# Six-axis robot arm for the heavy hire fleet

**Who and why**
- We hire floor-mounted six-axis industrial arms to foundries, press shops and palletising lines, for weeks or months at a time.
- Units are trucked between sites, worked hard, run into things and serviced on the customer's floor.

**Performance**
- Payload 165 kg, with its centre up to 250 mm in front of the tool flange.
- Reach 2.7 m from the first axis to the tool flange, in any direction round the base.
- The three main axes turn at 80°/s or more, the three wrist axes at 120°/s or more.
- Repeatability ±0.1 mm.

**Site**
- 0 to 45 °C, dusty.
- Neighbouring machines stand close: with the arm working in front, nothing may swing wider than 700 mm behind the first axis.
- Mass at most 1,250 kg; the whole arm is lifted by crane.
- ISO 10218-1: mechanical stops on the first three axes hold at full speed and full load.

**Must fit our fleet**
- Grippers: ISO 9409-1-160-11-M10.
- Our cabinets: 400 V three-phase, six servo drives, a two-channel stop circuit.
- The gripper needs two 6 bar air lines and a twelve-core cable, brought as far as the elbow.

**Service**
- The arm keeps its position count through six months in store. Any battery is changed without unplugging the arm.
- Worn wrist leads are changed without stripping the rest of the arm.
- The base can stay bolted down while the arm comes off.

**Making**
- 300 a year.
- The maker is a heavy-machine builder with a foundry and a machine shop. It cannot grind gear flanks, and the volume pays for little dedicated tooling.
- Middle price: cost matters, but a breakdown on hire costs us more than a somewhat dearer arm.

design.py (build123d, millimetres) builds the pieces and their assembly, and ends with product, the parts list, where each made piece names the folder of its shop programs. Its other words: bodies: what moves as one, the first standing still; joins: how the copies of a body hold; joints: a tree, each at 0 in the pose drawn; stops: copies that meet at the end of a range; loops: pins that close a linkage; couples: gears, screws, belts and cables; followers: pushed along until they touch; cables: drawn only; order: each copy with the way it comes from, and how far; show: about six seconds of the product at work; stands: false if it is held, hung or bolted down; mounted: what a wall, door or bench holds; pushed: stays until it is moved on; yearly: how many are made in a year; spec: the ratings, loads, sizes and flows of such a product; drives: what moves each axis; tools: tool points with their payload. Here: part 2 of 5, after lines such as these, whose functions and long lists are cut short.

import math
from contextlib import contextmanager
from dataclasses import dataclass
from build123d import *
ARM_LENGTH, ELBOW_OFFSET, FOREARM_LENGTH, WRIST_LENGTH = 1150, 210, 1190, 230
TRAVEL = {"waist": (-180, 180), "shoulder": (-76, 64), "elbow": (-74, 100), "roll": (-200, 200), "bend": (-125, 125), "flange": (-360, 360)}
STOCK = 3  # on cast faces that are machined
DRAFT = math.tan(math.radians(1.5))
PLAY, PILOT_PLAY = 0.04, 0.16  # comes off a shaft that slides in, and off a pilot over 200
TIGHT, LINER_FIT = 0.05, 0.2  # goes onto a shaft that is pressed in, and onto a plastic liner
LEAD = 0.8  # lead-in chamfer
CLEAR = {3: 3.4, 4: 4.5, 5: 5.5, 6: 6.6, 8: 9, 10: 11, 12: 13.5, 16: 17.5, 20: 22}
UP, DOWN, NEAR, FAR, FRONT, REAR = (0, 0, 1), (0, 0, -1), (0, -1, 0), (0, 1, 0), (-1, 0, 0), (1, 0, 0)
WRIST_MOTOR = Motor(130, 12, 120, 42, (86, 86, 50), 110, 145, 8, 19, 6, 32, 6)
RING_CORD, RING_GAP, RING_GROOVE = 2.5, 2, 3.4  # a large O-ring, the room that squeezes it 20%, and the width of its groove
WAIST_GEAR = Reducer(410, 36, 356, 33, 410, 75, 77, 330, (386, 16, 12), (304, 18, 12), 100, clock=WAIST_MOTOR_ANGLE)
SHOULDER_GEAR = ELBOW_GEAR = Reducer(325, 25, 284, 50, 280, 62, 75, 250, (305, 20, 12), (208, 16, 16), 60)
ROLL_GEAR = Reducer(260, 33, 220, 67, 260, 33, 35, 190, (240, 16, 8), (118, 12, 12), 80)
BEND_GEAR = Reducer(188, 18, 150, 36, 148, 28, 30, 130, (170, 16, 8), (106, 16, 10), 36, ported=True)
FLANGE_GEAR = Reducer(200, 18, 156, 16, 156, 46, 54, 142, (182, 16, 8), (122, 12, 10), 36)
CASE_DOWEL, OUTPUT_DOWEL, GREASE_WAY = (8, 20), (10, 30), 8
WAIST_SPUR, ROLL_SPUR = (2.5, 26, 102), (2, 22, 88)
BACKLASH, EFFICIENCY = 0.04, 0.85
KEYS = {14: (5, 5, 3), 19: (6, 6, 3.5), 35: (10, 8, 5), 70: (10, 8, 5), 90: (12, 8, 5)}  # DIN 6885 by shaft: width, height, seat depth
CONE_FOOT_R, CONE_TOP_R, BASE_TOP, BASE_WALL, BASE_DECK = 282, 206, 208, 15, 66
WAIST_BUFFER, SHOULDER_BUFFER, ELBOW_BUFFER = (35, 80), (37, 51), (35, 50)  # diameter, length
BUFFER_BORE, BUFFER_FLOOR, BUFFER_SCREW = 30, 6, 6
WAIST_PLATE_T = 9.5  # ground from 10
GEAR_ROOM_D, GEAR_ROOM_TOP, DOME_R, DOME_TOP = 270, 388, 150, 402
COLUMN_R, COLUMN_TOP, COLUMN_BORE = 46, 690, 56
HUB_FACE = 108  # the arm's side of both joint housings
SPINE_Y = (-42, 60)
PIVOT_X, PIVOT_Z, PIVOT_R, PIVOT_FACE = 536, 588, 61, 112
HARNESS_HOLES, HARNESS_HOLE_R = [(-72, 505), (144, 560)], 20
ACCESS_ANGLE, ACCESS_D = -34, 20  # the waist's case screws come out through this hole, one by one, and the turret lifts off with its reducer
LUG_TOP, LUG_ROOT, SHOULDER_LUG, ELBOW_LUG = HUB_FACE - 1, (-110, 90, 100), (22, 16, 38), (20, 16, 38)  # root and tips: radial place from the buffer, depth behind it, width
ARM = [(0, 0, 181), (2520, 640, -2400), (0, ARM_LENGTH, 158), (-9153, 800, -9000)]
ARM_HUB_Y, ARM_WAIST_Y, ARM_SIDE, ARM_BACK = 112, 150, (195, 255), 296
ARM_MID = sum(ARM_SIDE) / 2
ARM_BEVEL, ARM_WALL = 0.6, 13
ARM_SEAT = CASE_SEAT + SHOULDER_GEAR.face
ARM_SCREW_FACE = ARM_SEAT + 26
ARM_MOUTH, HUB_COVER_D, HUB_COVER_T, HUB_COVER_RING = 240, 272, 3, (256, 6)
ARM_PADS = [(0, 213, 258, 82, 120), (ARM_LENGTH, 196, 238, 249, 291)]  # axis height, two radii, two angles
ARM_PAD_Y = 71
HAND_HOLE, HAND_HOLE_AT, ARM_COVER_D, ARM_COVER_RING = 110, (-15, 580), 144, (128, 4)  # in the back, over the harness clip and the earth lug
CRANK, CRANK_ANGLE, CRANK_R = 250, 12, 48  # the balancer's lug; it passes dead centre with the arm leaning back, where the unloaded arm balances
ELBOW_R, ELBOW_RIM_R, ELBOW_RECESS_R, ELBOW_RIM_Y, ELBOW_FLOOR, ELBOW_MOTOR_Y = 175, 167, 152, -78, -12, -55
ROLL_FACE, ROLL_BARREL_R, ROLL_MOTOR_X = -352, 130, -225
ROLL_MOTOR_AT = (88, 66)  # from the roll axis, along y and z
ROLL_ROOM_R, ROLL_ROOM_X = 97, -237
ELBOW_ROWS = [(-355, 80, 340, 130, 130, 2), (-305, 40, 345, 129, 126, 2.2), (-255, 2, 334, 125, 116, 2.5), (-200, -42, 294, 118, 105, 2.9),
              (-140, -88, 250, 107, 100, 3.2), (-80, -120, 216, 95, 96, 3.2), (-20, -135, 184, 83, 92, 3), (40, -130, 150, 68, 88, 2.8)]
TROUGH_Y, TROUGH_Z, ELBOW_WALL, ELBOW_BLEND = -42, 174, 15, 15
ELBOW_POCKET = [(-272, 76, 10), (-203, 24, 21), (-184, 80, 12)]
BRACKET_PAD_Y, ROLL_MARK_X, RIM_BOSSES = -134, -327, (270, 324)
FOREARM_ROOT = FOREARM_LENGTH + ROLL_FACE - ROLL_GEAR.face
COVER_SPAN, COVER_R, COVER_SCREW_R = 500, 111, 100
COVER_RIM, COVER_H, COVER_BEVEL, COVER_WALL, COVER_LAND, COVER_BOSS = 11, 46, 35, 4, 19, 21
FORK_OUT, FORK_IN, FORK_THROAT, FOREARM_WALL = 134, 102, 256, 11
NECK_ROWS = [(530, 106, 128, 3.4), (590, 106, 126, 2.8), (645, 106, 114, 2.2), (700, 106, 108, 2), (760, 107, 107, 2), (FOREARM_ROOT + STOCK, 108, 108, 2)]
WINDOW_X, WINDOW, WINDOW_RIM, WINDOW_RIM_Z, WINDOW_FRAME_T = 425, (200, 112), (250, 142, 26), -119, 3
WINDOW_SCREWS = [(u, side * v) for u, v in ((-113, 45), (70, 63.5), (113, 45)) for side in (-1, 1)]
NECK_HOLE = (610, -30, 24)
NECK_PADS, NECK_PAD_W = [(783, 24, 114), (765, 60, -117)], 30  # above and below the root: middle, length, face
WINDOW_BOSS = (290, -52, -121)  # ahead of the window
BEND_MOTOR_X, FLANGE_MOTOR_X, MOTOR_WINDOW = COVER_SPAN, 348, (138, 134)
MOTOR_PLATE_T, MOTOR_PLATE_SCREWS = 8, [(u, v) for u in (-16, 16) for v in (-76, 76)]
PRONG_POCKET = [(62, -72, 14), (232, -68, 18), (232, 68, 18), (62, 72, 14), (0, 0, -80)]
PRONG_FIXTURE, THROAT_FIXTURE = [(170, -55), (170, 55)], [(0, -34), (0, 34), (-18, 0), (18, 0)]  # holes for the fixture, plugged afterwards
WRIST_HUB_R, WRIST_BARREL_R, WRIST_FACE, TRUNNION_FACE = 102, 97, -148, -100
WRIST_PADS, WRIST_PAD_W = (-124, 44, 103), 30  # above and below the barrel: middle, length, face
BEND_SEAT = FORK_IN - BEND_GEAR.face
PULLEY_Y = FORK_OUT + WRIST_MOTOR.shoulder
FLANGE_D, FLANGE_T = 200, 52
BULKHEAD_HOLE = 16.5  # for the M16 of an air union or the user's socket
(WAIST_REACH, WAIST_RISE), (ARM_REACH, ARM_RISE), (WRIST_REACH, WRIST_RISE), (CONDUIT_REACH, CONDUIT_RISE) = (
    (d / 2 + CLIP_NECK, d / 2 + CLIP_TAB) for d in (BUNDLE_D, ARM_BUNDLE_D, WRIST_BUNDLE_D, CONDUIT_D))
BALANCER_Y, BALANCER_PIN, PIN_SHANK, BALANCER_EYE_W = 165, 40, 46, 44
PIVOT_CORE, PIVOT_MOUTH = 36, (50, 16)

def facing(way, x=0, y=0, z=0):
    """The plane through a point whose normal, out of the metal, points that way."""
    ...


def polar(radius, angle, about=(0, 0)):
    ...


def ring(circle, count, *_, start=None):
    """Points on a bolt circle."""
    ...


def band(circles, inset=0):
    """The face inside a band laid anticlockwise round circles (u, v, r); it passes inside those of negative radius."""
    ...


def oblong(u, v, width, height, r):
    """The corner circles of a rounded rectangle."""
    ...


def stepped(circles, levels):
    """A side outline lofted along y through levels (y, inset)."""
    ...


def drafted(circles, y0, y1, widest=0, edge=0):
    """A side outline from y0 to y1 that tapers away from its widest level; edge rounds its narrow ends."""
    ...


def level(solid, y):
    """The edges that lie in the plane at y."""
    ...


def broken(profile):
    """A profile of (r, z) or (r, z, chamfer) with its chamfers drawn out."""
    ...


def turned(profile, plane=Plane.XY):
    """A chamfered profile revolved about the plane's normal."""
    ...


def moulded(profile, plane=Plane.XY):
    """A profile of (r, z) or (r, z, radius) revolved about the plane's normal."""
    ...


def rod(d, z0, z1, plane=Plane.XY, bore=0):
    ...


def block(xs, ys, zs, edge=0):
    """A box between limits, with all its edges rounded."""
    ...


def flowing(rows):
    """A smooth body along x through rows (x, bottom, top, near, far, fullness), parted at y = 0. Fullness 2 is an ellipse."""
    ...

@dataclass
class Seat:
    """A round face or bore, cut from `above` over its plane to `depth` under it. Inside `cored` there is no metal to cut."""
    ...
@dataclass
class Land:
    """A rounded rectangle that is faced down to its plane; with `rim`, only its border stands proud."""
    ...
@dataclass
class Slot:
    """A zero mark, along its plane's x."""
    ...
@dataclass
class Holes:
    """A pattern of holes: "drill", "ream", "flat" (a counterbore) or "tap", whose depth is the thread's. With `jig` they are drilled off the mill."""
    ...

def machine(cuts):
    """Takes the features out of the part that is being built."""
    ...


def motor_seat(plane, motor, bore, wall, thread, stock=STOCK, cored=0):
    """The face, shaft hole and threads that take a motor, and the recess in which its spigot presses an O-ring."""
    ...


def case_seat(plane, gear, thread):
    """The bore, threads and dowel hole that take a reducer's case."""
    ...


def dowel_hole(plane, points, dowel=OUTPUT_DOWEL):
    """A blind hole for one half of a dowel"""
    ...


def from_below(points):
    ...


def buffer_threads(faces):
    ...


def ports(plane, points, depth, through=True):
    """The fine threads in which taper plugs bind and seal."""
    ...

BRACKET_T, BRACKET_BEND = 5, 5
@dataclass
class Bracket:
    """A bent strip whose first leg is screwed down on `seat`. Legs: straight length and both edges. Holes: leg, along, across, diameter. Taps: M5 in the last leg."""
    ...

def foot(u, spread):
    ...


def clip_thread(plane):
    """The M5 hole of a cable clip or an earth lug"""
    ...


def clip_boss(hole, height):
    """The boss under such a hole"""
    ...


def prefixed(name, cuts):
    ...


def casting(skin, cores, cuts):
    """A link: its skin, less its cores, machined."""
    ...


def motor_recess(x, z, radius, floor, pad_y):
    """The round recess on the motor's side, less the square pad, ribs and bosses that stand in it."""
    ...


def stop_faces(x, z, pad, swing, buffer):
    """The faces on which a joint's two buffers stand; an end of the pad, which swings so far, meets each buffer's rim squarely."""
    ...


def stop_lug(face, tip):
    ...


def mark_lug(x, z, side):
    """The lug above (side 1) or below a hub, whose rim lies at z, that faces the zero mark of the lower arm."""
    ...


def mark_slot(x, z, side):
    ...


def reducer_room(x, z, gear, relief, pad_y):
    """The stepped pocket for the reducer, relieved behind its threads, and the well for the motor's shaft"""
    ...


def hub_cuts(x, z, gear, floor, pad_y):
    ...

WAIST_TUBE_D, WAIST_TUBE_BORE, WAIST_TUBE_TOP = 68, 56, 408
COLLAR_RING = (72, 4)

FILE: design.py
# ================================================================ lower arm
CRANK_AT, CRANK_FACE = polar(CRANK, CRANK_ANGLE), ARM_SIDE[1] - 1 - STOCK
ARM_HUBS = (("shoulder", 0, SHOULDER_GEAR), ("elbow", ARM_LENGTH, ELBOW_GEAR))
ARM_RELIEF_R, ARM_RELIEF_Y = 72, ARM_SEAT + 8
ARM_BUNDLE_Y, ARM_CLIP_Z, ARM_LUG_Z = 200, 550, 615
HAND_HOLE_PLANE = facing(FAR, HAND_HOLE_AT[0], ARM_BACK + 2, HAND_HOLE_AT[1])


def arm_hub_cuts(z, gear):
    back, inside = facing(FAR, 0, ARM_BACK + 2, z), facing(FAR, 0, ARM_SCREW_FACE + STOCK, z)
    return {"nose room": Seat(facing(NEAR, 0, ARM_HUB_Y, z), gear.nose + 6, 12, gear.carrier - 4 * STOCK, 0),
            "carrier seat": Seat(facing(NEAR, 0, ARM_HUB_Y + 12, z), gear.carrier, ARM_SEAT - ARM_HUB_Y - 12, 2 * ARM_RELIEF_R - 6, 0, fit=True),
            "cover face": Seat(back, HUB_COVER_D + 16, cored=ARM_MOUTH - 6),
            "cover screws": Holes(back, ring(*HUB_COVER_RING), 6, 10, "tap"),
            "spot faces": Holes(inside, from_below(gear.screws), 26, STOCK, "flat"),
            "carrier screws": Holes(facing(NEAR, 0, ARM_SEAT, z), gear.screws, CLEAR[16], ARM_SCREW_FACE + STOCK - ARM_SEAT, through=True),
            "carrier dowel": dowel_hole(facing(NEAR, 0, ARM_SEAT, z), gear.dowel),
            "grease ports": ports(inside, ring(96, 2), ARM_SCREW_FACE + STOCK - ARM_RELIEF_Y)}


ARM_CUTS = {
    **{key: cut for name, z, gear in ARM_HUBS for key, cut in prefixed(name, arm_hub_cuts(z, gear)).items()},
    **{f"zero mark {k + 1}": Slot(Plane((0, ARM_PAD_Y, z + side * (inner + outer) / 2), UP, NEAR), outer - inner + 12) for k, (side, (z, inner, outer, _, _)) in enumerate(zip((1, -1), ARM_PADS))},
    "gate land": Land(facing(UP, 0, ARM_MID, ARM_LENGTH + ARM[2][2] - 1.5), 50, 70, 2),
    "crank face": Seat(facing(FAR, CRANK_AT[0], CRANK_FACE, CRANK_AT[1]), 70),
    "crank bore": Seat(facing(FAR, CRANK_AT[0], CRANK_FACE, CRANK_AT[1]), PIN_SHANK, CRANK_FACE - ARM_SIDE[0], above=0, fit=True),
    "hand hole face": Seat(HAND_HOLE_PLANE, ARM_COVER_D + 16, cored=HAND_HOLE - 6),
    "hand hole screws": Holes(HAND_HOLE_PLANE, ring(*ARM_COVER_RING), 6, ARM_WALL + 2, "tap", through=True),
    **{f"{name} thread": clip_thread(facing(FAR, -ARM_REACH, ARM_BUNDLE_Y - ARM_RISE, z)) for name, z in (("clip", ARM_CLIP_Z), ("earth", ARM_LUG_Z))},
}


def arm_beam(wall=0):
    """The bevelled beam with its hollow-curved inner face; with a wall, the room inside it."""
    y0, y1 = ARM_HUB_Y + 6 + wall, ARM_BACK - wall
    with BuildPart() as beam:
        add(stepped(ARM, [(y0, wall + 1 + (ARM_SIDE[0] - y0) * ARM_BEVEL), (ARM_SIDE[0], wall + 1), (ARM_MID, wall), (ARM_SIDE[1], wall + 1), (y1, wall + 1 + (y1 - ARM_SIDE[1]) * ARM_BEVEL * 0.8)]))
        with BuildSketch(Plane.YZ):
            with BuildLine():
                ThreePointArc((y0 - 4, 110), (ARM_WAIST_Y + wall, ARM_LENGTH / 2), (y0 - 4, ARM_LENGTH - 90))
                Line((y0 - 4, 110), (y0 - 4, ARM_LENGTH - 90))
            make_face()
        extrude(amount=250, both=True, mode=Mode.SUBTRACT)
    return beam.part


def arm_pad(z, inner, outer, start, end):
    """A curved pad that carries the joint's zero mark; its ends meet the buffers."""
    with BuildPart() as pad:
        for y, grow in ((ARM_PAD_Y, 0), (HUB_FACE, 0.7), (ARM_SIDE[0] - 20, 9)):
            with BuildSketch(facing(NEAR, 0, y, z)) as sector:
                Circle(outer + grow)
                Circle(inner - grow, mode=Mode.SUBTRACT)
                Polygon((0, 0), polar(400, start - grow / 3), polar(400, end + grow / 3), align=None, mode=Mode.INTERSECT)
                fillet(sector.vertices(), 5 + grow)
        loft(ruled=True)
    return pad.part


def lower_arm_skin():
    with BuildPart() as arm:
        add(arm_beam())
        for (_, z, gear), (_, _, radius) in zip(ARM_HUBS, ARM[::2]):
            axis, seat = facing(FAR, z=z), gear.carrier / 2 - STOCK
            add(moulded([(0, ARM_HUB_Y), (radius - 5, ARM_HUB_Y, 4), (radius - 2.5, ARM_SIDE[0] + 5), (0, ARM_SIDE[0] + 5)], axis))
            add(moulded([(0, ARM_BACK - 2), (HUB_COVER_D / 2 + 2, ARM_BACK - 2), (HUB_COVER_D / 2 + 1, ARM_BACK + 2 + STOCK), (0, ARM_BACK + 2 + STOCK)], axis))
            add(moulded([(0, ARM_HUB_Y - 1), (seat, ARM_HUB_Y - 1), (seat - 1, ARM_SEAT - STOCK), (ARM_RELIEF_R + 2, ARM_SEAT - STOCK), (ARM_RELIEF_R, ARM_RELIEF_Y, 4), (0, ARM_RELIEF_Y)], axis), mode=Mode.SUBTRACT)
        add(moulded([(0, -4), (ARM_COVER_D / 2 + 2, -4), (ARM_COVER_D / 2 + 1, STOCK), (0, STOCK)], HAND_HOLE_PLANE))
        add([arm_pad(*pad) for pad in ARM_PADS])
        add(drafted([(*CRANK_AT, CRANK_R), (*polar(90, CRANK_ANGLE), 88)], ARM_SIDE[0] + 1, ARM_SIDE[1] - 1, ARM_MID, edge=5))
    return arm.part


def lower_arm_cores():
    """The room in the beam, open at the back of both hubs and at the hand hole"""
    with BuildPart() as core:
        add(arm_beam(ARM_WALL))
        for _, z, gear in ARM_HUBS:
            add(moulded([(0, 100), (215, 100), (gear.nose / 2 + 12, ARM_SCREW_FACE + STOCK), (0, ARM_SCREW_FACE + STOCK)], facing(FAR, z=z)), mode=Mode.SUBTRACT)
            add(rod(ARM_MOUTH, ARM_MID, ARM_BACK + 40, facing(FAR, z=z)))
        add(rod(HAND_HOLE, -2 * ARM_WALL, 38, HAND_HOLE_PLANE))
        add([clip_boss(ARM_CUTS[f"{name} thread"], ARM_BUNDLE_Y - ARM_RISE - ARM_WAIST_Y - ARM_WALL) for name in ("clip", "earth")], mode=Mode.SUBTRACT)
    return [core.part]


def make_lower_arm():
    return casting(lower_arm_skin(), lower_arm_cores(), ARM_CUTS)


# ================================================================ elbow housing
ROLL_PLANE = facing(FRONT, ROLL_FACE, 0, ELBOW_OFFSET)
ROLL_MOTOR_PLANE = facing(REAR, ROLL_MOTOR_X, ROLL_MOTOR_AT[0], ELBOW_OFFSET + ROLL_MOTOR_AT[1])
ROLL_SEAL_PLANE = facing(FRONT, ROLL_ROOM_X, 0, ELBOW_OFFSET)
ROLL_SEAL, ROLL_TUBE_BORE = (50, 62, 7), 40
ELBOW_STOP_FACES, ELBOW_MARK = stop_faces(0, 0, ARM_PADS[1], TRAVEL["elbow"], ELBOW_BUFFER), (0, 2 - ELBOW_R, -1)
UNION_BRACKET = Bracket(Plane((-148, BRACKET_PAD_Y, 124), FRONT, NEAR), [(48, -20, 20), (46, -114, 20)], [90], foot(12, 11) + [(1, 22, v, BULKHEAD_HOLE) for v in (-82, -44, -8)])
SHELF_BRACKET = Bracket(Plane((-286, BRACKET_PAD_Y, 146), DOWN, NEAR), [(23, -2, 42), (24, -56, 42)], [90], [(0, 9, v, CLEAR[6]) for v in (8, 32)], [(13, -4)])
HOSE_BRACKET = Bracket(Plane((14, -36, 173), UP, NEAR), [(23, -19, 19), (34, -116, 19)], [-90], foot(9, 10), [(18, -106), (18, -30)])
ELBOW_LEAD_AT, ELBOW_LEAD_WINDOW = (-196, -9), (-168, 28, 60, 60, 8)  # the way of the elbow motor's cables
# The tray on the hub holds the end of the harness, the couplings of the wrist's leads and, on axis 4, their clip
TRAY_TOP, TRAY_CLIP, ROLL_CLIP_X = ELBOW_OFFSET - WRIST_RISE, (26, 236), -48
TRAY_PLANE, TRAY_PAD, TRAY_SCREWS = facing(UP, z=TRAY_TOP - BRACKET_T), (52, 98), [(TRAY_CLIP[0] + u, v) for u in (-14, 14) for v in (34, 84)]
ELBOW_CUTS = {
    **hub_cuts(0, 0, ELBOW_GEAR, ELBOW_FLOOR, ELBOW_MOTOR_Y),
    "roll face": Seat(ROLL_PLANE, 2 * ROLL_BARREL_R + 16, cored=2 * ROLL_ROOM_R - 4),
    **prefixed("roll", case_seat(ROLL_PLANE, ROLL_GEAR, 20)),
    **prefixed("roll", motor_seat(ROLL_MOTOR_PLANE, WRIST_MOTOR, 54, 46, 16)),
    "union threads": UNION_BRACKET.threads(), "shelf threads": SHELF_BRACKET.threads(), "hose threads": HOSE_BRACKET.threads(),
    "tray land": Land(facing(UP, TRAY_CLIP[0], TRAY_PAD[1] / 2 + 6, TRAY_PLANE.origin.Z), TRAY_PAD[0] + 8, TRAY_PAD[1], 1, STOCK + 2),
    "tray threads": Holes(TRAY_PLANE, TRAY_SCREWS, 6, 11, "tap", jig=True),
    "zero mark": mark_slot(*ELBOW_MARK),
    "roll zero mark": Slot(facing(NEAR, ROLL_MARK_X, BRACKET_PAD_Y, ELBOW_OFFSET), 40),
    **buffer_threads(ELBOW_STOP_FACES),
    "tube hole": Seat(ROLL_SEAL_PLANE, ROLL_SEAL[0] + 4, ROLL_MOTOR_X + STOCK - ROLL_ROOM_X + 1, ROLL_SEAL[0] - 8, 0),
    "seal seat": Seat(ROLL_SEAL_PLANE, ROLL_SEAL[1], ROLL_SEAL[2] + 1, ROLL_SEAL[0] + 4, 0, fit=True),
    "roll grease ports": ports(facing(REAR, ROLL_MOTOR_X + STOCK, 0, ELBOW_OFFSET), [(-20, 78), (82, -11), (-26, 44)], ROLL_MOTOR_X + STOCK - ROLL_ROOM_X),
}


def pad_way(wall=0, end=166):
    """The relief in which the lower arm's pad swings up to its buffer; it ends inside the stop lug, and its wall runs on behind the lug"""
    return stepped([(*polar(219, angle), 31 + wall) for angle in (end, 196)], [(ARM_PAD_Y - 5 - wall, 0), (HUB_FACE + 20, -1.5)])


def elbow_housing_skin():
    my, mz = ROLL_MOTOR_AT[0], ELBOW_OFFSET + ROLL_MOTOR_AT[1]
    with BuildPart() as housing:
        add(flowing(ELBOW_ROWS))
        add(moulded([(0, ELBOW_RIM_Y), (ELBOW_RIM_R, ELBOW_RIM_Y, 7), (ELBOW_R, 0), (ELBOW_R - 3, HUB_FACE, 3), (0, HUB_FACE)], facing(FAR)))
        fillet(housing.edges(Select.NEW), ELBOW_BLEND)
        add(drafted(oblong(ROLL_MOTOR_X - 30, mz - 2, 72, 140, 14), 0, my + 68, edge=6))  # houses the roll pinion
        add(drafted(oblong(-294, 340, 64, 44, 6), -26, 26, edge=3))  # pad for the user's equipment
        add(drafted(oblong(-236, 126, 200, 48, 10), BRACKET_PAD_Y, -40, edge=3))
        add(drafted(oblong(ROLL_MARK_X, ELBOW_OFFSET, 28, 24, 3), BRACKET_PAD_Y, -110))  # zero mark
        add(drafted(oblong(-338, 78, 22, 34, 3), -16, 16, edge=2))  # pad under the roll ring
        for angle in RIM_BOSSES:
            add(drafted([(*polar(ELBOW_R - 5, angle + turn), 9) for turn in (-1, 1)], -60, 0, edge=2))
        add(pad_way(), mode=Mode.SUBTRACT)
        add([stop_lug(face, ELBOW_LUG) for face in ELBOW_STOP_FACES] + [mark_lug(*ELBOW_MARK)])
        add(drafted(oblong(14, 171, 44, 46, 6), -36, 0))
        add(drafted(oblong(TRAY_CLIP[0], TRAY_PLANE.origin.Z + STOCK - 20, TRAY_PAD[0], 44, 4), 0, TRAY_PAD[1]))  # seat of the harness tray
        add(motor_recess(0, 0, ELBOW_RECESS_R, ELBOW_FLOOR, ELBOW_MOTOR_Y), mode=Mode.SUBTRACT)
    return housing.part


def elbow_pockets():
    """The core opening on the arm's side, and the window through which the elbow motor's cables leave"""
    return [drafted(ELBOW_POCKET, -68, 135, edge=3) - stop_lug(ELBOW_STOP_FACES[0], ELBOW_LUG), drafted(oblong(*ELBOW_LEAD_WINDOW), ELBOW_RIM_Y + 14, ELBOW_FLOOR + 1)]


def elbow_hollow():
    """The room inside the walls, between the two hubs"""
    w = ELBOW_WALL
    with BuildPart() as hollow:
        add(flowing([(x, bottom + 1.3 * w, top - 1.3 * w, near - w, far - w, n) for x, bottom, top, near, far, n in ELBOW_ROWS]))
        add(block((ROLL_FACE + 36, -50), (-150, 150), (-150, 350)), mode=Mode.INTERSECT)
        add(rod(2 * ROLL_BARREL_R - 16, -4 + ROLL_FACE - ROLL_MOTOR_X, 0, ROLL_PLANE), mode=Mode.SUBTRACT)
        add(block((ROLL_FACE, ROLL_MOTOR_X + 4), (-150, 150), (ELBOW_OFFSET - 80, 400)), mode=Mode.SUBTRACT)  # the core ends blunt beside the barrel
        add(block((ROLL_FACE, 0), (TROUGH_Y - w, 200), (TROUGH_Z - w, 400), 20), mode=Mode.SUBTRACT)
        add([rod(2 * ELBOW_R + 8, -200, 200, facing(FAR)), pad_way(12, end=162), stop_lug(ELBOW_STOP_FACES[0], ELBOW_LUG)], mode=Mode.SUBTRACT)
        add(rod(2 * HARNESS_HOLE_R, -w - 2, 2, facing(UP, *ELBOW_LEAD_AT, TROUGH_Z)))
    return hollow.part


def elbow_housing_cores():
    """The roll gear room, the trough in which the roll motor lies, the elbow's hub and the room between them."""
    room = moulded([(0, 50), (ROLL_GEAR.pilot / 2 - STOCK, 50), (ROLL_GEAR.pilot / 2 - STOCK, -ROLL_GEAR.back - 4), (ROLL_ROOM_R, ROLL_FACE - ROLL_ROOM_X, 3), (0, ROLL_FACE - ROLL_ROOM_X)], ROLL_PLANE)
    room += rod(48, ROLL_FACE + ROLL_GEAR.back + 16 - ROLL_MOTOR_X, ROLL_ROOM_X - ROLL_MOTOR_X, ROLL_MOTOR_PLANE)
    room += rod(ROLL_SEAL[0] - 2, ROLL_ROOM_X - ROLL_MOTOR_X - STOCK - 2, 2, ROLL_SEAL_PLANE)
    with BuildPart() as trough:
        with BuildSketch(facing(REAR, ROLL_MOTOR_X + STOCK, TROUGH_Y, TROUGH_Z)):
            RectangleRounded(240, 210, 10, align=Align.MIN)
        extrude(amount=-ROLL_MOTOR_X - 16)
    return [room, trough.part, reducer_room(0, 0, ELBOW_GEAR, ELBOW_R - 22, ELBOW_MOTOR_Y), elbow_hollow(), *elbow_pockets()]


def make_elbow_housing():
    return casting(elbow_housing_skin(), elbow_housing_cores(), ELBOW_CUTS)


# ================================================================ forearm
COVER_SCREWS = [(COVER_SPAN * k / 3, v) for k in range(4) for v in (-COVER_SCREW_R, COVER_SCREW_R)] + [(-COVER_SCREW_R, 0), (COVER_SPAN + COVER_SCREW_R, 0)]
ROOT_PLANE, ROOT_PILOT, ROOT_BORE, ROOT_WALL = facing(REAR, FOREARM_ROOT), 96, 84, 32
SLEEVE_D, SLEEVE_FLANGE, SLEEVE_SINK = 76, (130, 8), 12
FORK_BEARING, FORK_SEAL = (100, 125, 13), (100, 120, 12)
RETAINER_PLANE, RETAINER, RETAINER_RING = facing(NEAR, y=4 - FORK_OUT), (118, 154, 3), (142, 6)


def stadium(radius):
    return [(0, 0, radius), (COVER_SPAN, 0, radius)]


def forearm_side_cuts(way, motor_x):
    y = way[1] * FORK_OUT
    return {"cover face": Land(facing(way, COVER_SPAN / 2, y), COVER_SPAN + 2 * COVER_R + 8, 2 * COVER_R + 8, COVER_R + 3, rim=COVER_LAND + 8),
            "plate face": Land(facing(way, motor_x, y), 176, 196, 40, rim=40),
            "cover screws": Holes(facing(way, 0, y), COVER_SCREWS, 5, 12, "tap"),
            "plate screws": Holes(facing(way, motor_x, y), MOTOR_PLATE_SCREWS, 6, 16, "tap", through=True)}


ROOT_MARK, NOSE_MARK = (FOREARM_ROOT - 26, -114), (-COVER_R - 1, 3 - FORK_OUT)
SIDE_WALL, MOTOR_ROOM_Y = 14, FORK_OUT - 16

# It stands on the rear of the window's frame and reaches in, so that its clip is opened from outside
HARNESS_BRACKET = Bracket(Plane((WINDOW_X + WINDOW_RIM[0] / 2 - 3, 0, WINDOW_RIM_Z - WINDOW_FRAME_T), FRONT, DOWN),
                          [(23, -36, 36), (39.5, 13, 36), (24, 11, 36)], [-90, 90], foot(9, 24), [(13, WRIST_REACH)])
FOREARM_FIXTURE = {name: ports(plane, points, wall) for name, plane, points, wall in (
    ("throat", facing(FRONT, FORK_THROAT), THROAT_FIXTURE, FOREARM_WALL),
    ("near prong", facing(NEAR, y=-FORK_IN - 2 - FOREARM_WALL), PRONG_FIXTURE, FOREARM_WALL), ("far prong", facing(FAR, y=FORK_IN + 2 + FOREARM_WALL), PRONG_FIXTURE, FOREARM_WALL),
    ("near wall", facing(NEAR, y=2 - FORK_OUT), [(BEND_MOTOR_X, 0)], SIDE_WALL), ("far wall", facing(FAR, y=FORK_OUT - 2), [(FLANGE_MOTOR_X, 0)], SIDE_WALL))}
FOREARM_CUTS = {
    **prefixed("near", forearm_side_cuts(NEAR, FLANGE_MOTOR_X)),
    "retainer face": Seat(RETAINER_PLANE, RETAINER[1] + 2, cored=FORK_SEAL[1] - 4 * STOCK),
    "seal seat": Seat(RETAINER_PLANE, FORK_SEAL[1], FORK_OUT - FORK_IN - 4, FORK_SEAL[1] - 4 * STOCK, 0, fit=True),
    "bearing seat": Seat(RETAINER_PLANE, FORK_BEARING[1], FORK_BEARING[2], FORK_SEAL[1], 0, fit=True),
    "retainer screws": Holes(RETAINER_PLANE, ring(*RETAINER_RING), 5, 12, "tap"),
    **prefixed("far", forearm_side_cuts(FAR, BEND_MOTOR_X)),
    "sleeve sink": Seat(facing(FAR, y=FORK_OUT), SLEEVE_FLANGE[0] + 2, SLEEVE_SINK, SLEEVE_D - 4 * STOCK, 0),
    "sleeve seat": Seat(facing(FAR, y=FORK_OUT - SLEEVE_SINK), SLEEVE_D, FORK_OUT - SLEEVE_SINK - FORK_IN + STOCK + 1, SLEEVE_D - 4 * STOCK, 0, fit=True),
    "carrier screws": Holes(facing(FAR, y=FORK_OUT - SLEEVE_SINK), BEND_GEAR.screws + BEND_GEAR.port, CLEAR[10], FORK_OUT - SLEEVE_SINK - FORK_IN + STOCK, through=True),
    "carrier dowel": Holes(facing(FAR, y=FORK_OUT - SLEEVE_SINK), BEND_GEAR.dowel, OUTPUT_DOWEL[0], FORK_OUT - SLEEVE_SINK - FORK_IN + STOCK, "ream", through=True),
    "carrier face": Seat(facing(NEAR, y=FORK_IN), BEND_GEAR.carrier + 2),
    "root face": Seat(ROOT_PLANE, 2 * COVER_R + 10, cored=ROOT_BORE - 4),
    "root pilot": Seat(ROOT_PLANE, ROOT_PILOT, 7, ROOT_BORE - 4, 0, fit=True),
    "root screws": Holes(ROOT_PLANE, ROLL_GEAR.screws, 12, 24, "tap"),
    "root dowel": dowel_hole(ROOT_PLANE, ROLL_GEAR.dowel),
    "roll zero mark": Slot(facing(NEAR, *ROOT_MARK), 36),
    "bend zero mark": Slot(facing(NEAR, NOSE_MARK[0] - 10, NOSE_MARK[1]), 18),
    "frame screws": Holes(facing(DOWN, WINDOW_X, 0, WINDOW_RIM_Z), WINDOW_SCREWS, 5, 11, "tap", jig=True),
    "boss thread": Holes(facing(DOWN, *WINDOW_BOSS), [(0, 0)], 5, 10, "tap", jig=True),
    "neck hole": Holes(facing(DOWN, *NECK_HOLE[:2], -COVER_R), [(0, 0)], NECK_HOLE[2], 30, through=True, jig=True),
    "bracket threads": Holes(HARNESS_BRACKET.seat.offset(-WINDOW_FRAME_T), HARNESS_BRACKET.threads().points, 6, 14, "tap", jig=True),
    **{f"pad threads {k + 1}": Holes(facing(UP if z > 0 else DOWN, x, 0, z), [(u, v) for v in (-7, 7) for u in sorted({12 - length / 2, length / 2 - 12})], 5, 10, "tap", jig=True)
       for k, (x, length, z) in enumerate(NECK_PADS)},
    **FOREARM_FIXTURE,
}


def forearm_skin():
    cast = FORK_OUT + STOCK
    with BuildPart() as forearm:
        add(drafted(stadium(COVER_R + FORK_OUT * DRAFT), -cast, cast))
        add(flowing([(x, -h, h, w, w, n) for x, h, w, n in NECK_ROWS]))
        for z, grow in ((WINDOW_RIM_Z + 30, 25), (WINDOW_RIM_Z, 0)):  # the raised rim of the window; its flank runs into the neck
            with BuildSketch(facing(DOWN, WINDOW_X, 0, z)):
                RectangleRounded(WINDOW_RIM[0] + 2 * grow, WINDOW_RIM[1] + 2 * grow, WINDOW_RIM[2] + grow)
        loft(ruled=True)
        add(moulded([(0, -14), (10, -14), (9, 0, 2), (0, 0)], facing(DOWN, *WINDOW_BOSS)))
        for way, motor_x in ((NEAR, FLANGE_MOTOR_X), (FAR, BEND_MOTOR_X)):  # the field inside the cover's land lies lower
            with BuildSketch(facing(way, y=way[1] * cast)):
                add(band(stadium(COVER_R - COVER_LAND)))
                with Locations((motor_x, 0)):
                    RectangleRounded(170, 190, 40, mode=Mode.SUBTRACT)
            extrude(amount=-STOCK - 2, mode=Mode.SUBTRACT)
            add(stepped(PRONG_POCKET, [(way[1] * (FORK_IN + 2 + FOREARM_WALL), 6), (way[1] * cast, 0)]), mode=Mode.SUBTRACT)
        add([drafted(oblong(x, 0, 24, 22, 3), y, 10 - COVER_R) for x, y in (ROOT_MARK, NOSE_MARK)])  # zero marks
        add([drafted(oblong(x, z - math.copysign(10, z), length, 20, 3), -NECK_PAD_W / 2, NECK_PAD_W / 2) for x, length, z in NECK_PADS])
    return forearm.part


def forearm_cores():
    """The gap of the fork with both bores, and the motor room with its windows and the hollow of the neck."""
    gap, inner = FORK_IN + 2, COVER_R + 2 - FOREARM_WALL
    with BuildPart() as fork:
        with BuildSketch():
            add(band([(-140, -gap + 5, 5), (FORK_THROAT - 75, -gap + 75, 75), (FORK_THROAT - 75, gap - 75, 75), (-140, gap - 5, 5)]))
        extrude(amount=COVER_R + 35, both=True)
        add(rod(BEND_GEAR.carrier - 2, FORK_IN - STOCK, gap, facing(FAR)), mode=Mode.SUBTRACT)
        add([rod(d - 2 * STOCK, 0, FORK_OUT + 20, facing(way)) for d, way in ((SLEEVE_D, FAR), (FORK_SEAL[1], NEAR))])
    with BuildPart() as room:
        with BuildSketch(Plane.XZ):
            add(band([(FORK_THROAT + FOREARM_WALL + 10, -inner + 10, 10), (COVER_SPAN, 0, inner), (FORK_THROAT + FOREARM_WALL + 10, inner - 10, 10)]))
        extrude(amount=MOTOR_ROOM_Y, both=True)
        fillet(level(room, MOTOR_ROOM_Y) + level(room, -MOTOR_ROOM_Y), 8)
        add(moulded([(0, 40), (ROOT_BORE / 2, 40), (ROOT_BORE / 2, -ROOT_WALL), (inner - 3, -ROOT_WALL, 10), (inner - 7, COVER_SPAN - FOREARM_ROOT), (0, COVER_SPAN - FOREARM_ROOT)], ROOT_PLANE))
        for way, motor_x in ((NEAR, FLANGE_MOTOR_X), (FAR, BEND_MOTOR_X)):
            with BuildSketch(facing(way, motor_x)):
                RectangleRounded(*MOTOR_WINDOW, 22)
            extrude(amount=FORK_OUT + 25)
        with BuildSketch(facing(DOWN, WINDOW_X)):
            RectangleRounded(*WINDOW, 20)
        extrude(amount=COVER_R + 35)
    return [fork.part, room.part]


def make_forearm():
    return casting(forearm_skin(), forearm_cores(), FOREARM_CUTS)


# ---------------------------------------------------------------- side cover: its joint face is y = 0 and it rises toward -y
COVER_CUTS = {
    "joint face": Land(facing(FAR, COVER_SPAN / 2), COVER_SPAN + 2 * COVER_R + 16, 2 * COVER_R + 16, COVER_R + 7, 2 * STOCK, COVER_LAND + 11),
    "screws": Holes(facing(FAR), COVER_SCREWS, CLEAR[5], COVER_RIM + 16, through=True),
    "head pockets": Holes(facing(NEAR, y=-COVER_RIM - 18), COVER_SCREWS, 14, 18, "flat"),
}


def side_cover_skin():
    with BuildPart() as cover:
        add(stepped(stadium(COVER_R), [(STOCK, 0), (-COVER_RIM, 0.5), (-COVER_H, COVER_BEVEL)]))
        fillet(level(cover, -COVER_H), 14)
        fillet(level(cover, -COVER_RIM), 5)
    return cover.part


def side_cover_cores():
    """The hollow, less the bosses of the screws"""
    with BuildPart() as hollow:
        add(stepped(stadium(COVER_R), [(STOCK + 1, COVER_WALL + 1), (2 - COVER_RIM, COVER_WALL + 1.5), (COVER_WALL - COVER_H, COVER_BEVEL + 3)]))
        with BuildSketch(Plane.XZ):
            with Locations(*COVER_SCREWS):
                Circle(COVER_BOSS / 2)
        extrude(amount=COVER_H, both=True, mode=Mode.SUBTRACT)
    return [hollow.part]


def make_side_cover():
    return casting(side_cover_skin(), side_cover_cores(), COVER_CUTS)


# ================================================================ wrist body
FLANGE_PLANE, BEND_PLANE, TRUNNION_PLANE = facing(FRONT, WRIST_FACE), facing(FAR, y=BEND_SEAT), facing(NEAR, y=TRUNNION_FACE)
TRUNNION_SPIGOT, TRUNNION_RING = 62, (82, 6)
CARTRIDGE_D, CARTRIDGE_SEAT, CARTRIDGE_FLANGE, CARTRIDGE_RING = 58, 100, (88, 10), (74, 4)
CARTRIDGE_PLANE, CARTRIDGE_WAYS = facing(FRONT, -CARTRIDGE_SEAT), ring(CARTRIDGE_RING[0], 2)
WRIST_SIDE, WRIST_WALL, WRIST_MARK = -84, 14, (-131, -101)
WRIST_CUTS = {
    "bend face": Seat(BEND_PLANE, 2 * WRIST_HUB_R + 2, cored=BEND_GEAR.pilot - 4 * STOCK),
    **prefixed("bend", case_seat(BEND_PLANE, BEND_GEAR, 20)),
    "trunnion face": Seat(TRUNNION_PLANE, 110, cored=TRUNNION_SPIGOT - 4 * STOCK),
    "trunnion seat": Seat(TRUNNION_PLANE, TRUNNION_SPIGOT, WRIST_SIDE + WRIST_WALL - TRUNNION_FACE + 1, TRUNNION_SPIGOT - 4 * STOCK, 0, fit=True),
    "trunnion screws": Holes(TRUNNION_PLANE, ring(*TRUNNION_RING), 6, 15, "tap"),
    "front face": Seat(FLANGE_PLANE, FLANGE_D + 10, cored=FLANGE_GEAR.pilot - 4 * STOCK),
    **prefixed("flange", case_seat(FLANGE_PLANE, FLANGE_GEAR, 20)),
    "cartridge face": Seat(CARTRIDGE_PLANE, CARTRIDGE_FLANGE[0] + 2, cored=CARTRIDGE_D - 4 * STOCK),
    "cartridge seat": Seat(CARTRIDGE_PLANE, CARTRIDGE_D, 38, CARTRIDGE_D - 4 * STOCK, 0, fit=True),
    "cartridge screws": Holes(CARTRIDGE_PLANE, ring(*CARTRIDGE_RING), 5, 12, "tap"),
    "grease ways": Holes(CARTRIDGE_PLANE, CARTRIDGE_WAYS, GREASE_WAY, 42, through=True),
    "zero mark": Slot(facing(NEAR, WRIST_MARK[0] - 3, WRIST_MARK[1]), 38),
    **{f"{name} port": ports(facing(way, z=way[2] * WRIST_HUB_R), [(0, 0)], WRIST_WALL + 1) for name, way in (("vent", UP), ("drain", DOWN))},
    "fixture holes": ports(facing(NEAR, y=WRIST_SIDE), [polar(64, a) for a in (-75, 0, 75)], WRIST_WALL),  # plugged afterwards
}


def wrist_body_skin():
    with BuildPart() as wrist:
        add(moulded([(0, TRUNNION_FACE - STOCK), (52, TRUNNION_FACE - STOCK), (53, WRIST_SIDE), (WRIST_HUB_R - 2, WRIST_SIDE, 10), (WRIST_HUB_R, 0), (WRIST_HUB_R - 2, BEND_SEAT + STOCK), (0, BEND_SEAT + STOCK)], facing(FAR)))
        add(moulded([(0, STOCK), (FLANGE_D / 2, STOCK), (FLANGE_D / 2, -14, 2), (WRIST_BARREL_R, -18), (WRIST_BARREL_R, -85, 40), (WRIST_BARREL_R - 20, -130), (0, -130)], FLANGE_PLANE.rotated((90, 0, 0))))
        add(moulded([(0, STOCK), (WRIST_HUB_R + 2, STOCK), (WRIST_HUB_R + 4, 40), (0, 40)], BEND_PLANE), mode=Mode.SUBTRACT)
        add(drafted(oblong(WRIST_MARK[0], 0, 22, 22, 3), WRIST_MARK[1], -WRIST_BARREL_R + 6))  # zero mark of axes 5 and 6
        x, length, face = WRIST_PADS
        add([drafted(oblong(x, side * (face - 7), length, 14, 3), -WRIST_PAD_W / 2, WRIST_PAD_W / 2, edge=1.5) for side in (-1, 1)])
    return wrist.part


def wrist_body_cores():
    """The grease room of both reducers and the mitre gears. It narrows behind the flange reducer, to leave a wall under the bend face"""
    bend, flange, wall = BEND_GEAR.pilot / 2 - STOCK, FLANGE_GEAR.pilot / 2 - STOCK, WRIST_FACE + CARTRIDGE_SEAT + STOCK
    bore = CARTRIDGE_D / 2 - STOCK
    with BuildPart() as core:
        add(moulded([(0, WRIST_SIDE + WRIST_WALL + 4), (WRIST_HUB_R - WRIST_WALL, WRIST_SIDE + WRIST_WALL + 4, 6), (WRIST_HUB_R - WRIST_WALL, 32, 6), (0, 32)], facing(FAR)))
        split(bisect_by=facing(REAR, -45))
        add(moulded([(0, -130), (TRUNNION_SPIGOT / 2 - STOCK, -130), (TRUNNION_SPIGOT / 2 - STOCK, WRIST_SIDE + WRIST_WALL), (bend, WRIST_SIDE + WRIST_WALL, 2), (bend, 100), (0, 100)], facing(FAR)))
        add(moulded([(0, 35), (flange, 35), (flange, -FLANGE_GEAR.back - 4), (CARTRIDGE_FLANGE[0] / 2 + 8, wall, 6), (bore, wall), (bore, -110), (0, -110)], FLANGE_PLANE))
    return [core.part]


def make_wrist_body():
    return casting(wrist_body_skin(), wrist_body_cores(), WRIST_CUTS)


# ================================================================ turned pieces, along z
BEARING_6004, BEARING_6005, SHAFT_SEAL = (20, 42, 12), (25, 47, 12), (25, 40, 7)
SEAT_FIT = 0.01  # k5 under a bearing's inner ring; its outer ring slides into an H7 bore
WAVE_GAP, SHIM = 2, (14, 20, 0.5)  # the room for a preload washer; the shim, chosen on assembly, that sets a mitre gear's mesh
SMALL_CORD = 2  # of the O-rings on tubes and trunnion
PULLEY_END = FORK_OUT + WRIST_MOTOR.reach
MITRE_MODULE, MITRE_TEETH, MITRE_BORE, MITRE_BACK, MITRE_FRONT = 2.5, 20, 14, 48, 17


def key_seat(shaft, z, length):
    """The seat of a DIN 6885 key, on the +x side of a shaft."""
    width, height, depth = KEYS[shaft]
    with BuildPart() as seat:
        with BuildSketch(facing(REAR, shaft / 2 - depth, 0, z)):
            SlotOverall(length, width, rotation=90)
        extrude(amount=height)
    return seat.part


def keyway_top(shaft):
    return shaft / 2 + KEYS[shaft][1] - KEYS[shaft][2] + 0.3


def keyway(shaft, z0, z1):
    return block((0, keyway_top(shaft)), (-KEYS[shaft][0] / 2, KEYS[shaft][0] / 2), (z0, z1))


def lathe_piece(profile, cuts=None, keys=()):
    with BuildPart() as piece:
        with BuildSketch(Plane.XZ):
            Polygon(*broken(profile), align=None)
        revolve(axis=Axis.Z)
        for key in keys:
            add(key_seat(*key), mode=Mode.SUBTRACT)
        machine(cuts or {})
    return piece.part


def ring_groove(d, z):
    """Floor, start and width of the groove that squeezes a small O-ring 25%."""
    return d - 1.5 * SMALL_CORD, z, 1.4 * SMALL_CORD


def notch(r, groove):
    """A groove's corners in a profile of that radius."""
    floor, z, width = groove
    return [(r, z), (floor / 2, z), (floor / 2, z + width), (r, z + width)]


def slide(d):
    return (d - (PILOT_PLAY if d > 200 else PLAY)) / 2


# ISO 9409-1-160-11-M10: rim 200 h8, recess 100 H7, and eleven M10 and the 10 H7 pin hole, 30 degrees apart, on a 160 circle
TOOL_FACE, TOOL_RECESS, TOOL_CIRCLE = WRIST_LENGTH + WRIST_FACE - FLANGE_GEAR.face, (100, 8), 160
TOOL_PIN, *TOOL_THREADS = ring(TOOL_CIRCLE, 12, start=-90)
TOOL_FLANGE = [(0, 0), (FLANGE_GEAR.carrier / 2, 0), (FLANGE_GEAR.carrier / 2, -6, LEAD), (FLANGE_GEAR.nose / 2 + 2, -6), (FLANGE_GEAR.nose / 2 + 2, TOOL_FACE - FLANGE_T, 1),
               (FLANGE_D / 2, TOOL_FACE - FLANGE_T, 1.5), (FLANGE_D / 2, TOOL_FACE, 3), (TOOL_RECESS[0] / 2, TOOL_FACE, LEAD),
               (TOOL_RECESS[0] / 2, TOOL_FACE - TOOL_RECESS[1]), (0, TOOL_FACE - TOOL_RECESS[1])]
TOOL_HEAD_Z, TOOL_JACK_RING = 11, (36, 3)
TOOL_FLANGE_CUTS = {
    "screws": Holes(facing(UP, z=TOOL_FACE), FLANGE_GEAR.screws, CLEAR[10], TOOL_FACE, through=True),
    "head pockets": Holes(facing(UP, z=TOOL_FACE), FLANGE_GEAR.screws, 17, TOOL_FACE - TOOL_HEAD_Z, "flat"),
    "carrier dowel": Holes(facing(UP, z=TOOL_FACE), FLANGE_GEAR.dowel, OUTPUT_DOWEL[0], TOOL_FACE, "ream", through=True),
    "tool threads": Holes(facing(UP, z=TOOL_FACE), TOOL_THREADS, 10, 20, "tap"),
    "tool pin": Holes(facing(UP, z=TOOL_FACE), [TOOL_PIN], 10, 12, "ream"),
    "zero mark": Slot(facing(UP, -FLANGE_D / 2, 0, TOOL_FACE), 14, 6),
    "grease port": ports(facing(UP, z=TOOL_FACE - TOOL_RECESS[1]), [(0, 0)], TOOL_FACE - TOOL_RECESS[1]),
    "jack threads": Holes(facing(UP, z=TOOL_FACE - TOOL_RECESS[1]), ring(*TOOL_JACK_RING), 10, TOOL_FACE - TOOL_RECESS[1], "tap", through=True, jig=True),
}


def make_tool_flange():
    return lathe_piece(TOOL_FLANGE, TOOL_FLANGE_CUTS)


BEARING_BORES = [size[1] for size in (BEARING_6004, BEARING_6005)]
BEARING_SEATS = [size[0] + SEAT_FIT for size in (BEARING_6004, BEARING_6005)]


def twin_seats(z0, z1):
    """A bore from z1 down to z0: the seat of a 6004 and its wave washer, a shoulder, the seat of a lip seal and that of a 6005."""
    (outer, inner), width, seal = (d / 2 for d in BEARING_BORES), BEARING_6004[2], SHAFT_SEAL[1] / 2
    floor, spring = z0 + width + SHAFT_SEAL[2] + 1, z1 - width - WAVE_GAP
    return [(outer, z1, 0.5), (outer, spring), (seal - 2.5, spring), (seal - 2.5, floor), (seal, floor), (seal, z0 + width, 0.5), (inner, z0 + width), (inner, z0, 0.5)]


# The trunnion carries the wrist in the near prong and holds the cross shaft
TRUNNION_NOSE, TRUNNION_HEAD, TRUNNION_D, TRUNNION_GROOVE = MITRE_BACK + 4, FORK_OUT - 1, FORK_BEARING[0] + SEAT_FIT, ring_groove(TRUNNION_SPIGOT, 78)
TRUNNION = [(slide(TRUNNION_SPIGOT), TRUNNION_NOSE, LEAD), *notch(slide(TRUNNION_SPIGOT), TRUNNION_GROOVE), (slide(TRUNNION_SPIGOT), -TRUNNION_FACE),
            (TRUNNION_D / 2, -TRUNNION_FACE, 1.5), (TRUNNION_D / 2, TRUNNION_HEAD, LEAD), (27, TRUNNION_HEAD), (27, PULLEY_Y, 0.5), *twin_seats(TRUNNION_NOSE, PULLEY_Y)]
TRUNNION_CUTS = {"screws": Holes(facing(UP, z=TRUNNION_HEAD), ring(*TRUNNION_RING), CLEAR[6], TRUNNION_HEAD + TRUNNION_FACE, through=True)}


def make_trunnion():
    return lathe_piece(TRUNNION, TRUNNION_CUTS)


# The sleeve centres the bend reducer in the far prong and holds its input shaft
SLEEVE_RECESS = 7  # in the carrier; the nose presses an O-ring onto its floor
SLEEVE_NOSE, SLEEVE_SEAT = FORK_IN - SLEEVE_RECESS + RING_GAP, FORK_OUT - SLEEVE_SINK
SLEEVE_HEAD = SLEEVE_SEAT + SLEEVE_FLANGE[1]
BEND_SLEEVE = [(slide(SLEEVE_D), SLEEVE_NOSE, LEAD), (slide(SLEEVE_D), SLEEVE_SEAT), (SLEEVE_FLANGE[0] / 2, SLEEVE_SEAT, 0.5), (SLEEVE_FLANGE[0] / 2, SLEEVE_HEAD, 0.5),
               (27, SLEEVE_HEAD), (27, PULLEY_Y, 0.5), *twin_seats(SLEEVE_NOSE, PULLEY_Y)]
BEND_SLEEVE_CUTS = {"screws": Holes(facing(UP, z=SLEEVE_HEAD), BEND_GEAR.screws, CLEAR[10], SLEEVE_FLANGE[1], through=True),
                    "grease port": ports(facing(UP, z=SLEEVE_HEAD), BEND_GEAR.port, SLEEVE_FLANGE[1])}


def make_bend_sleeve():
    return lathe_piece(BEND_SLEEVE, BEND_SLEEVE_CUTS)


# The cartridge holds the flange shaft in the wrist body as the trunnion holds the cross shaft, without the seal
CARTRIDGE_HEAD = CARTRIDGE_SEAT + CARTRIDGE_FLANGE[1]
CARTRIDGE = [(slide(CARTRIDGE_D), TRUNNION_NOSE, LEAD), (slide(CARTRIDGE_D), CARTRIDGE_SEAT), (CARTRIDGE_FLANGE[0] / 2, CARTRIDGE_SEAT, 0.5),
             (CARTRIDGE_FLANGE[0] / 2, CARTRIDGE_HEAD, 0.5), *twin_seats(TRUNNION_NOSE, CARTRIDGE_HEAD)]
CARTRIDGE_CUTS = {name: Holes(facing(UP, z=CARTRIDGE_HEAD), points, d, CARTRIDGE_FLANGE[1], through=True)
                  for name, points, d in (("screws", ring(*CARTRIDGE_RING), CLEAR[5]), ("grease ways", CARTRIDGE_WAYS, GREASE_WAY))}


def make_bearing_cartridge():
    return lathe_piece(CARTRIDGE, CARTRIDGE_CUTS)


def belt_shaft(start, d, collar):
    """A shaft with a keyed inner end. Its pulley clamps the 6004 against a shoulder, and the wave washer behind that draws its collar onto the 6005."""
    (outer, inner), end, shoulder = (d / 2 for d in BEARING_SEATS), slide(WRIST_MOTOR.shaft), PULLEY_Y - BEARING_6004[2]
    track = collar + BEARING_6005[2] + SHAFT_SEAL[2] + 3
    return [(0, start), (slide(d), start, 0.5), (slide(d), collar - SHAFT_COLLAR), (15, collar - SHAFT_COLLAR, 0.5), (15, collar, 0.5), (inner, collar), (inner, track, 0.3), (12, track),
            (12, shoulder), (outer, shoulder), (outer, PULLEY_Y - 0.5, 0.3), (end, PULLEY_Y - 0.5), (end, PULLEY_END, 0.5), (0, PULLEY_END)]


SHAFT_COLLAR = TRUNNION_NOSE - MITRE_BACK - SHIM[2]
PULLEY_KEY, MITRE_KEY = (19, PULLEY_Y + 13, 20), (MITRE_BORE, 32, 20)
SHAFT_END_CUTS = {"end thread": Holes(facing(UP, z=PULLEY_END), [(0, 0)], 6, 16, "tap")}
CROSS_SHAFT, CROSS_SHAFT_KEYS = belt_shaft(MITRE_FRONT + 1, MITRE_BORE, TRUNNION_NOSE), [MITRE_KEY, PULLEY_KEY]
BEND_SHAFT, BEND_SHAFT_KEYS = belt_shaft(60, 19, SLEEVE_NOSE), [(19, 75, 20), PULLEY_KEY]
INPUT_SEAT, INPUT_GROOVE, INPUT_SOCKET = CARTRIDGE_HEAD - BEARING_6004[2], (19, CARTRIDGE_HEAD - 0.1, 1.3), -WRIST_FACE - FLANGE_GEAR.back
FLANGE_SHAFT = [*CROSS_SHAFT[:6], (BEARING_SEATS[1] / 2, TRUNNION_NOSE + BEARING_6005[2] + 1, 0.3), (12, TRUNNION_NOSE + BEARING_6005[2] + 1), (12, INPUT_SEAT),
                (BEARING_SEATS[0] / 2, INPUT_SEAT), *notch(BEARING_SEATS[0] / 2, INPUT_GROOVE), (BEARING_SEATS[0] / 2, CARTRIDGE_HEAD + 5, 0.3),
                (slide(19), CARTRIDGE_HEAD + 5), (slide(19), INPUT_SOCKET + 30, 0.5), (2.3, INPUT_SOCKET + 30), (0, INPUT_SOCKET + 26)]  # it keeps its centre hole
FLANGE_SHAFT_KEYS = [MITRE_KEY, (19, INPUT_SOCKET + 16, 20)]


def make_cross_shaft():
    return lathe_piece(CROSS_SHAFT, SHAFT_END_CUTS, CROSS_SHAFT_KEYS)


def make_bend_shaft():
    return lathe_piece(BEND_SHAFT, SHAFT_END_CUTS, BEND_SHAFT_KEYS)


def make_flange_shaft():
    return lathe_piece(FLANGE_SHAFT, keys=FLANGE_SHAFT_KEYS)


# Balancer pins: z = 0 is the shoulder that the eye runs against; the groove takes a DIN 471 ring
CLIP_GROOVE, PIN_COLLAR_R, PIN_PRESS_R, PIN_R = (37.5, BALANCER_EYE_W + 0.3, 1.85), 28, (PIN_SHANK + TIGHT) / 2, slide(BALANCER_PIN)
PIN_JOURNAL = [(PIN_R, 0), *notch(PIN_R, CLIP_GROOVE), (PIN_R, CLIP_GROOVE[1] + 7, 1), (0, CLIP_GROOVE[1] + 7)]
PIVOT_SEAT, CRANK_SEAT = PIVOT_FACE + BALANCER_EYE_W / 2 - BALANCER_Y, BALANCER_Y + BALANCER_EYE_W / 2 - CRANK_FACE
# A screw in the pivot pin's tail draws its collar onto the turret
PIVOT_TAIL, PIVOT_TAIL_R = PIVOT_SEAT - PIVOT_FACE + SPINE_Y[0] + PIVOT_MOUTH[1] + 1, PIVOT_CORE / 2 - STOCK
PIVOT_PIN = [(0, PIVOT_TAIL), (PIVOT_TAIL_R, PIVOT_TAIL, 1), (PIVOT_TAIL_R, PIVOT_SEAT - 88), (PIN_PRESS_R, PIVOT_SEAT - 88, 1), (PIN_PRESS_R, PIVOT_SEAT),
             (PIN_COLLAR_R, PIVOT_SEAT, 1), (PIN_COLLAR_R, 0, 1), *PIN_JOURNAL]
PIVOT_PIN_CUTS = {"tail thread": Holes(facing(DOWN, z=PIVOT_TAIL), [(0, 0)], 12, 30, "tap", jig=True)}
# The crank pin goes in from behind the lug: its head keeps it from walking, and its thread takes a puller
CRANK_PIN = [(0, CRANK_SEAT - 8), (PIN_COLLAR_R, CRANK_SEAT - 8, 1), (PIN_COLLAR_R, CRANK_SEAT, 1), (PIN_PRESS_R, CRANK_SEAT), (PIN_PRESS_R, 0, LEAD), *PIN_JOURNAL]
CRANK_PIN_CUTS = {"puller thread": Holes(facing(DOWN, z=CRANK_SEAT - 8), [(0, 0)], 16, 24, "tap", jig=True)}


def make_pivot_pin():
    return lathe_piece(PIVOT_PIN, PIVOT_PIN_CUTS)


def make_crank_pin():
    return lathe_piece(CRANK_PIN, CRANK_PIN_CUTS)


def buffer_profile(d, length):
    """The chamfer on its rim starts the first fold"""
    return [(0, 0), (d / 2, 0, 0.5), (d / 2, length, 1), (BUFFER_BORE / 2, length), (BUFFER_BORE / 2, BUFFER_FLOOR), (0, BUFFER_FLOOR)]


# Those of axis 1 turn their floors to the slider, which is narrower than their bore; a screw from behind draws each onto its rim, and backs out as it folds.
# The others are screwed on through their mouths.
WAIST_BUFFER_CUTS = {"thread": Holes(facing(DOWN), [(0, 0)], BUFFER_SCREW, BUFFER_FLOOR, "tap", through=True, jig=True)}
BUFFER_CUTS = {"screw": Holes(facing(DOWN), [(0, 0)], CLEAR[BUFFER_SCREW], BUFFER_FLOOR, through=True, jig=True)}


def make_waist_buffer():
    return lathe_piece(buffer_profile(*WAIST_BUFFER), WAIST_BUFFER_CUTS)


def make_shoulder_buffer():
    return lathe_piece(buffer_profile(*SHOULDER_BUFFER), BUFFER_CUTS)


def make_elbow_buffer():
    return lathe_piece(buffer_profile(*ELBOW_BUFFER), BUFFER_CUTS)


def flanged_tube(d, bore, length, flange_d, grooves):
    """A tube that rises from z = 0, with its flange under it."""
    return [(bore / 2, -TUBE_FLANGE_T, 2), (flange_d / 2, -TUBE_FLANGE_T, 0.5), (flange_d / 2, 0, 0.5), (slide(d), 0),
            *[corner for groove in grooves for corner in notch(slide(d), groove)], (slide(d), length, 1), (bore / 2, length, 1.5)]


TUBE_FLANGE_T, WAIST_TUBE_RING, ROLL_TUBE_RING, ROLL_SPIGOT = 6, (82, 4), (64, 4), 6
WAIST_TUBE_LENGTH, ROLL_TUBE_LENGTH = WAIST_TUBE_TOP - BASE_TOP + WAIST_GEAR.back, ROLL_MOTOR_X - ROLL_FACE + ROLL_GEAR.face + ROLL_SPIGOT
WAIST_TUBE_GROOVES, ROLL_TUBE_GROOVES = [ring_groove(WAIST_TUBE_D, z) for z in (16, WAIST_TUBE_LENGTH - 9)], [ring_groove(ROLL_SEAL[0], 14)]
WAIST_TUBE = flanged_tube(WAIST_TUBE_D, WAIST_TUBE_BORE, WAIST_TUBE_LENGTH, 96, WAIST_TUBE_GROOVES)
ROLL_TUBE = flanged_tube(ROLL_SEAL[0], ROLL_TUBE_BORE, ROLL_TUBE_LENGTH, 78, ROLL_TUBE_GROOVES)
WAIST_TUBE_CUTS, ROLL_TUBE_CUTS = ({"screws": Holes(facing(DOWN, z=-TUBE_FLANGE_T), ring(*r), CLEAR[5], TUBE_FLANGE_T, through=True)} for r in (WAIST_TUBE_RING, ROLL_TUBE_RING))


def make_waist_tube():
    return lathe_piece(WAIST_TUBE, WAIST_TUBE_CUTS)


def make_roll_tube():
    return lathe_piece(ROLL_TUBE, ROLL_TUBE_CUTS)


# The outlet on top of the column, for further hoses of the user's; a cover shuts it until then
COLLAR_D, COLLAR_H, COLLAR_COVER_T = 86, 17, 3
COLLAR = [(COLUMN_BORE / 2, 0, 1), (COLLAR_D / 2, 0, 0.5), (COLLAR_D / 2, COLLAR_H, 1), (COLUMN_BORE / 2, COLLAR_H, 2)]
COLLAR_CUTS = {"screws": Holes(facing(UP, z=COLLAR_H), ring(*COLLAR_RING), CLEAR[5], COLLAR_H, through=True)}


def make_outlet_collar():
    return lathe_piece(COLLAR, COLLAR_CUTS)


def make_outlet_cover():
    with BuildPart() as cover:
        with BuildSketch():
            Circle(COLLAR_D / 2)
            with Locations(*ring(*COLLAR_RING)):
                Circle(CLEAR[5] / 2, mode=Mode.SUBTRACT)
        extrude(amount=COLLAR_COVER_T)
    return cover.part


# ================================================================ spur gears
@dataclass(frozen=True)
class Spur:
    """Teeth from z = 0 to width, a hub above them up to length; a tooth and the keyway lie on +x"""
    module: float
    teeth: int
    width: float
    bore: float
    length: float
    hub: float = 0

    def blank(self, grind=0):
        tip, r = self.module * (self.teeth + 2) / 2, self.bore / 2 - grind
        hub = [(self.hub / 2, self.width), (self.hub / 2, self.length, 0.5)] if self.hub else []
        return [(r, 0, LEAD + grind), (tip, 0, 1), (tip, self.width, 1), *hub, (r, self.length, LEAD + grind)]


WAIST_PINION, WAIST_WHEEL = Spur(*WAIST_SPUR[:2], 35, 35, 46, 52), Spur(*WAIST_SPUR[::2], 30, 90, 30)
ROLL_PINION, ROLL_WHEEL = Spur(*ROLL_SPUR[:2], 22, 19, 31, 34), Spur(*ROLL_SPUR[::2], 19, 70, 19)

def spur_gear(gear):
    pitch_r, pressure = gear.module * gear.teeth / 2, math.radians(20)
    base, root, tip = pitch_r * math.cos(pressure), pitch_r - 1.25 * gear.module, pitch_r + gear.module + 0.3

    def half_tooth(r):
        lean = math.acos(min(base / r, 1))
        return math.degrees((math.pi * gear.module / 2 - BACKLASH) / (2 * pitch_r) + math.tan(pressure) - pressure - math.tan(lean) + lean)

    foot = max(base, root)
    radii = [foot + (tip - foot) * t for t in (0, 0.1, 0.3, 0.6, 1)]
    with BuildPart() as wheel:
        with BuildSketch():
            with BuildLine():
                for k in range(gear.teeth):
                    mid, step = 360 * k / gear.teeth, 360 / gear.teeth
                    for side in (-1, 1):
                        Spline(*[polar(r, mid + side * half_tooth(r)) for r in radii])
                        if root < foot:
                            Line(*[polar(r, mid + side * half_tooth(foot)) for r in (root, foot)])
                    Line(polar(tip, mid - half_tooth(tip)), polar(tip, mid + half_tooth(tip)))
                    ThreePointArc(*[polar(root, mid + a) for a in (half_tooth(foot), step / 2, step - half_tooth(foot))])
            make_face()
        extrude(amount=gear.length)
        add(turned(gear.blank()), mode=Mode.INTERSECT)
        add(keyway(gear.bore, -1, gear.length + 1), mode=Mode.SUBTRACT)
    return wheel.part


def make_waist_pinion():
    return spur_gear(WAIST_PINION)


def make_waist_centre_gear():
    return spur_gear(WAIST_WHEEL)


def make_roll_pinion():
    return spur_gear(ROLL_PINION)


def make_roll_centre_gear():
    return spur_gear(ROLL_WHEEL)


# ================================================================ plates, lying on z = 0
def make_waist_plate():
    """The spacer between carrier and turret, which roofs the reducer's output seal"""
    with BuildPart() as plate:
        with BuildSketch():
            Circle(WAIST_GEAR.outer / 2)
            Circle(GEAR_ROOM_D / 2 + STOCK + 0.5, mode=Mode.SUBTRACT)
            with Locations(*WAIST_GEAR.screws, *WAIST_GEAR.dowel):
                Circle(CLEAR[12] / 2, mode=Mode.SUBTRACT)
            with PolarLocations(WAIST_GEAR.case_ring[0] / 2 + ACCESS_D / 2, 1, ACCESS_ANGLE):
                SlotCenterToCenter(ACCESS_D, ACCESS_D, mode=Mode.SUBTRACT)
        extrude(amount=WAIST_PLATE_T)
    return plate.part
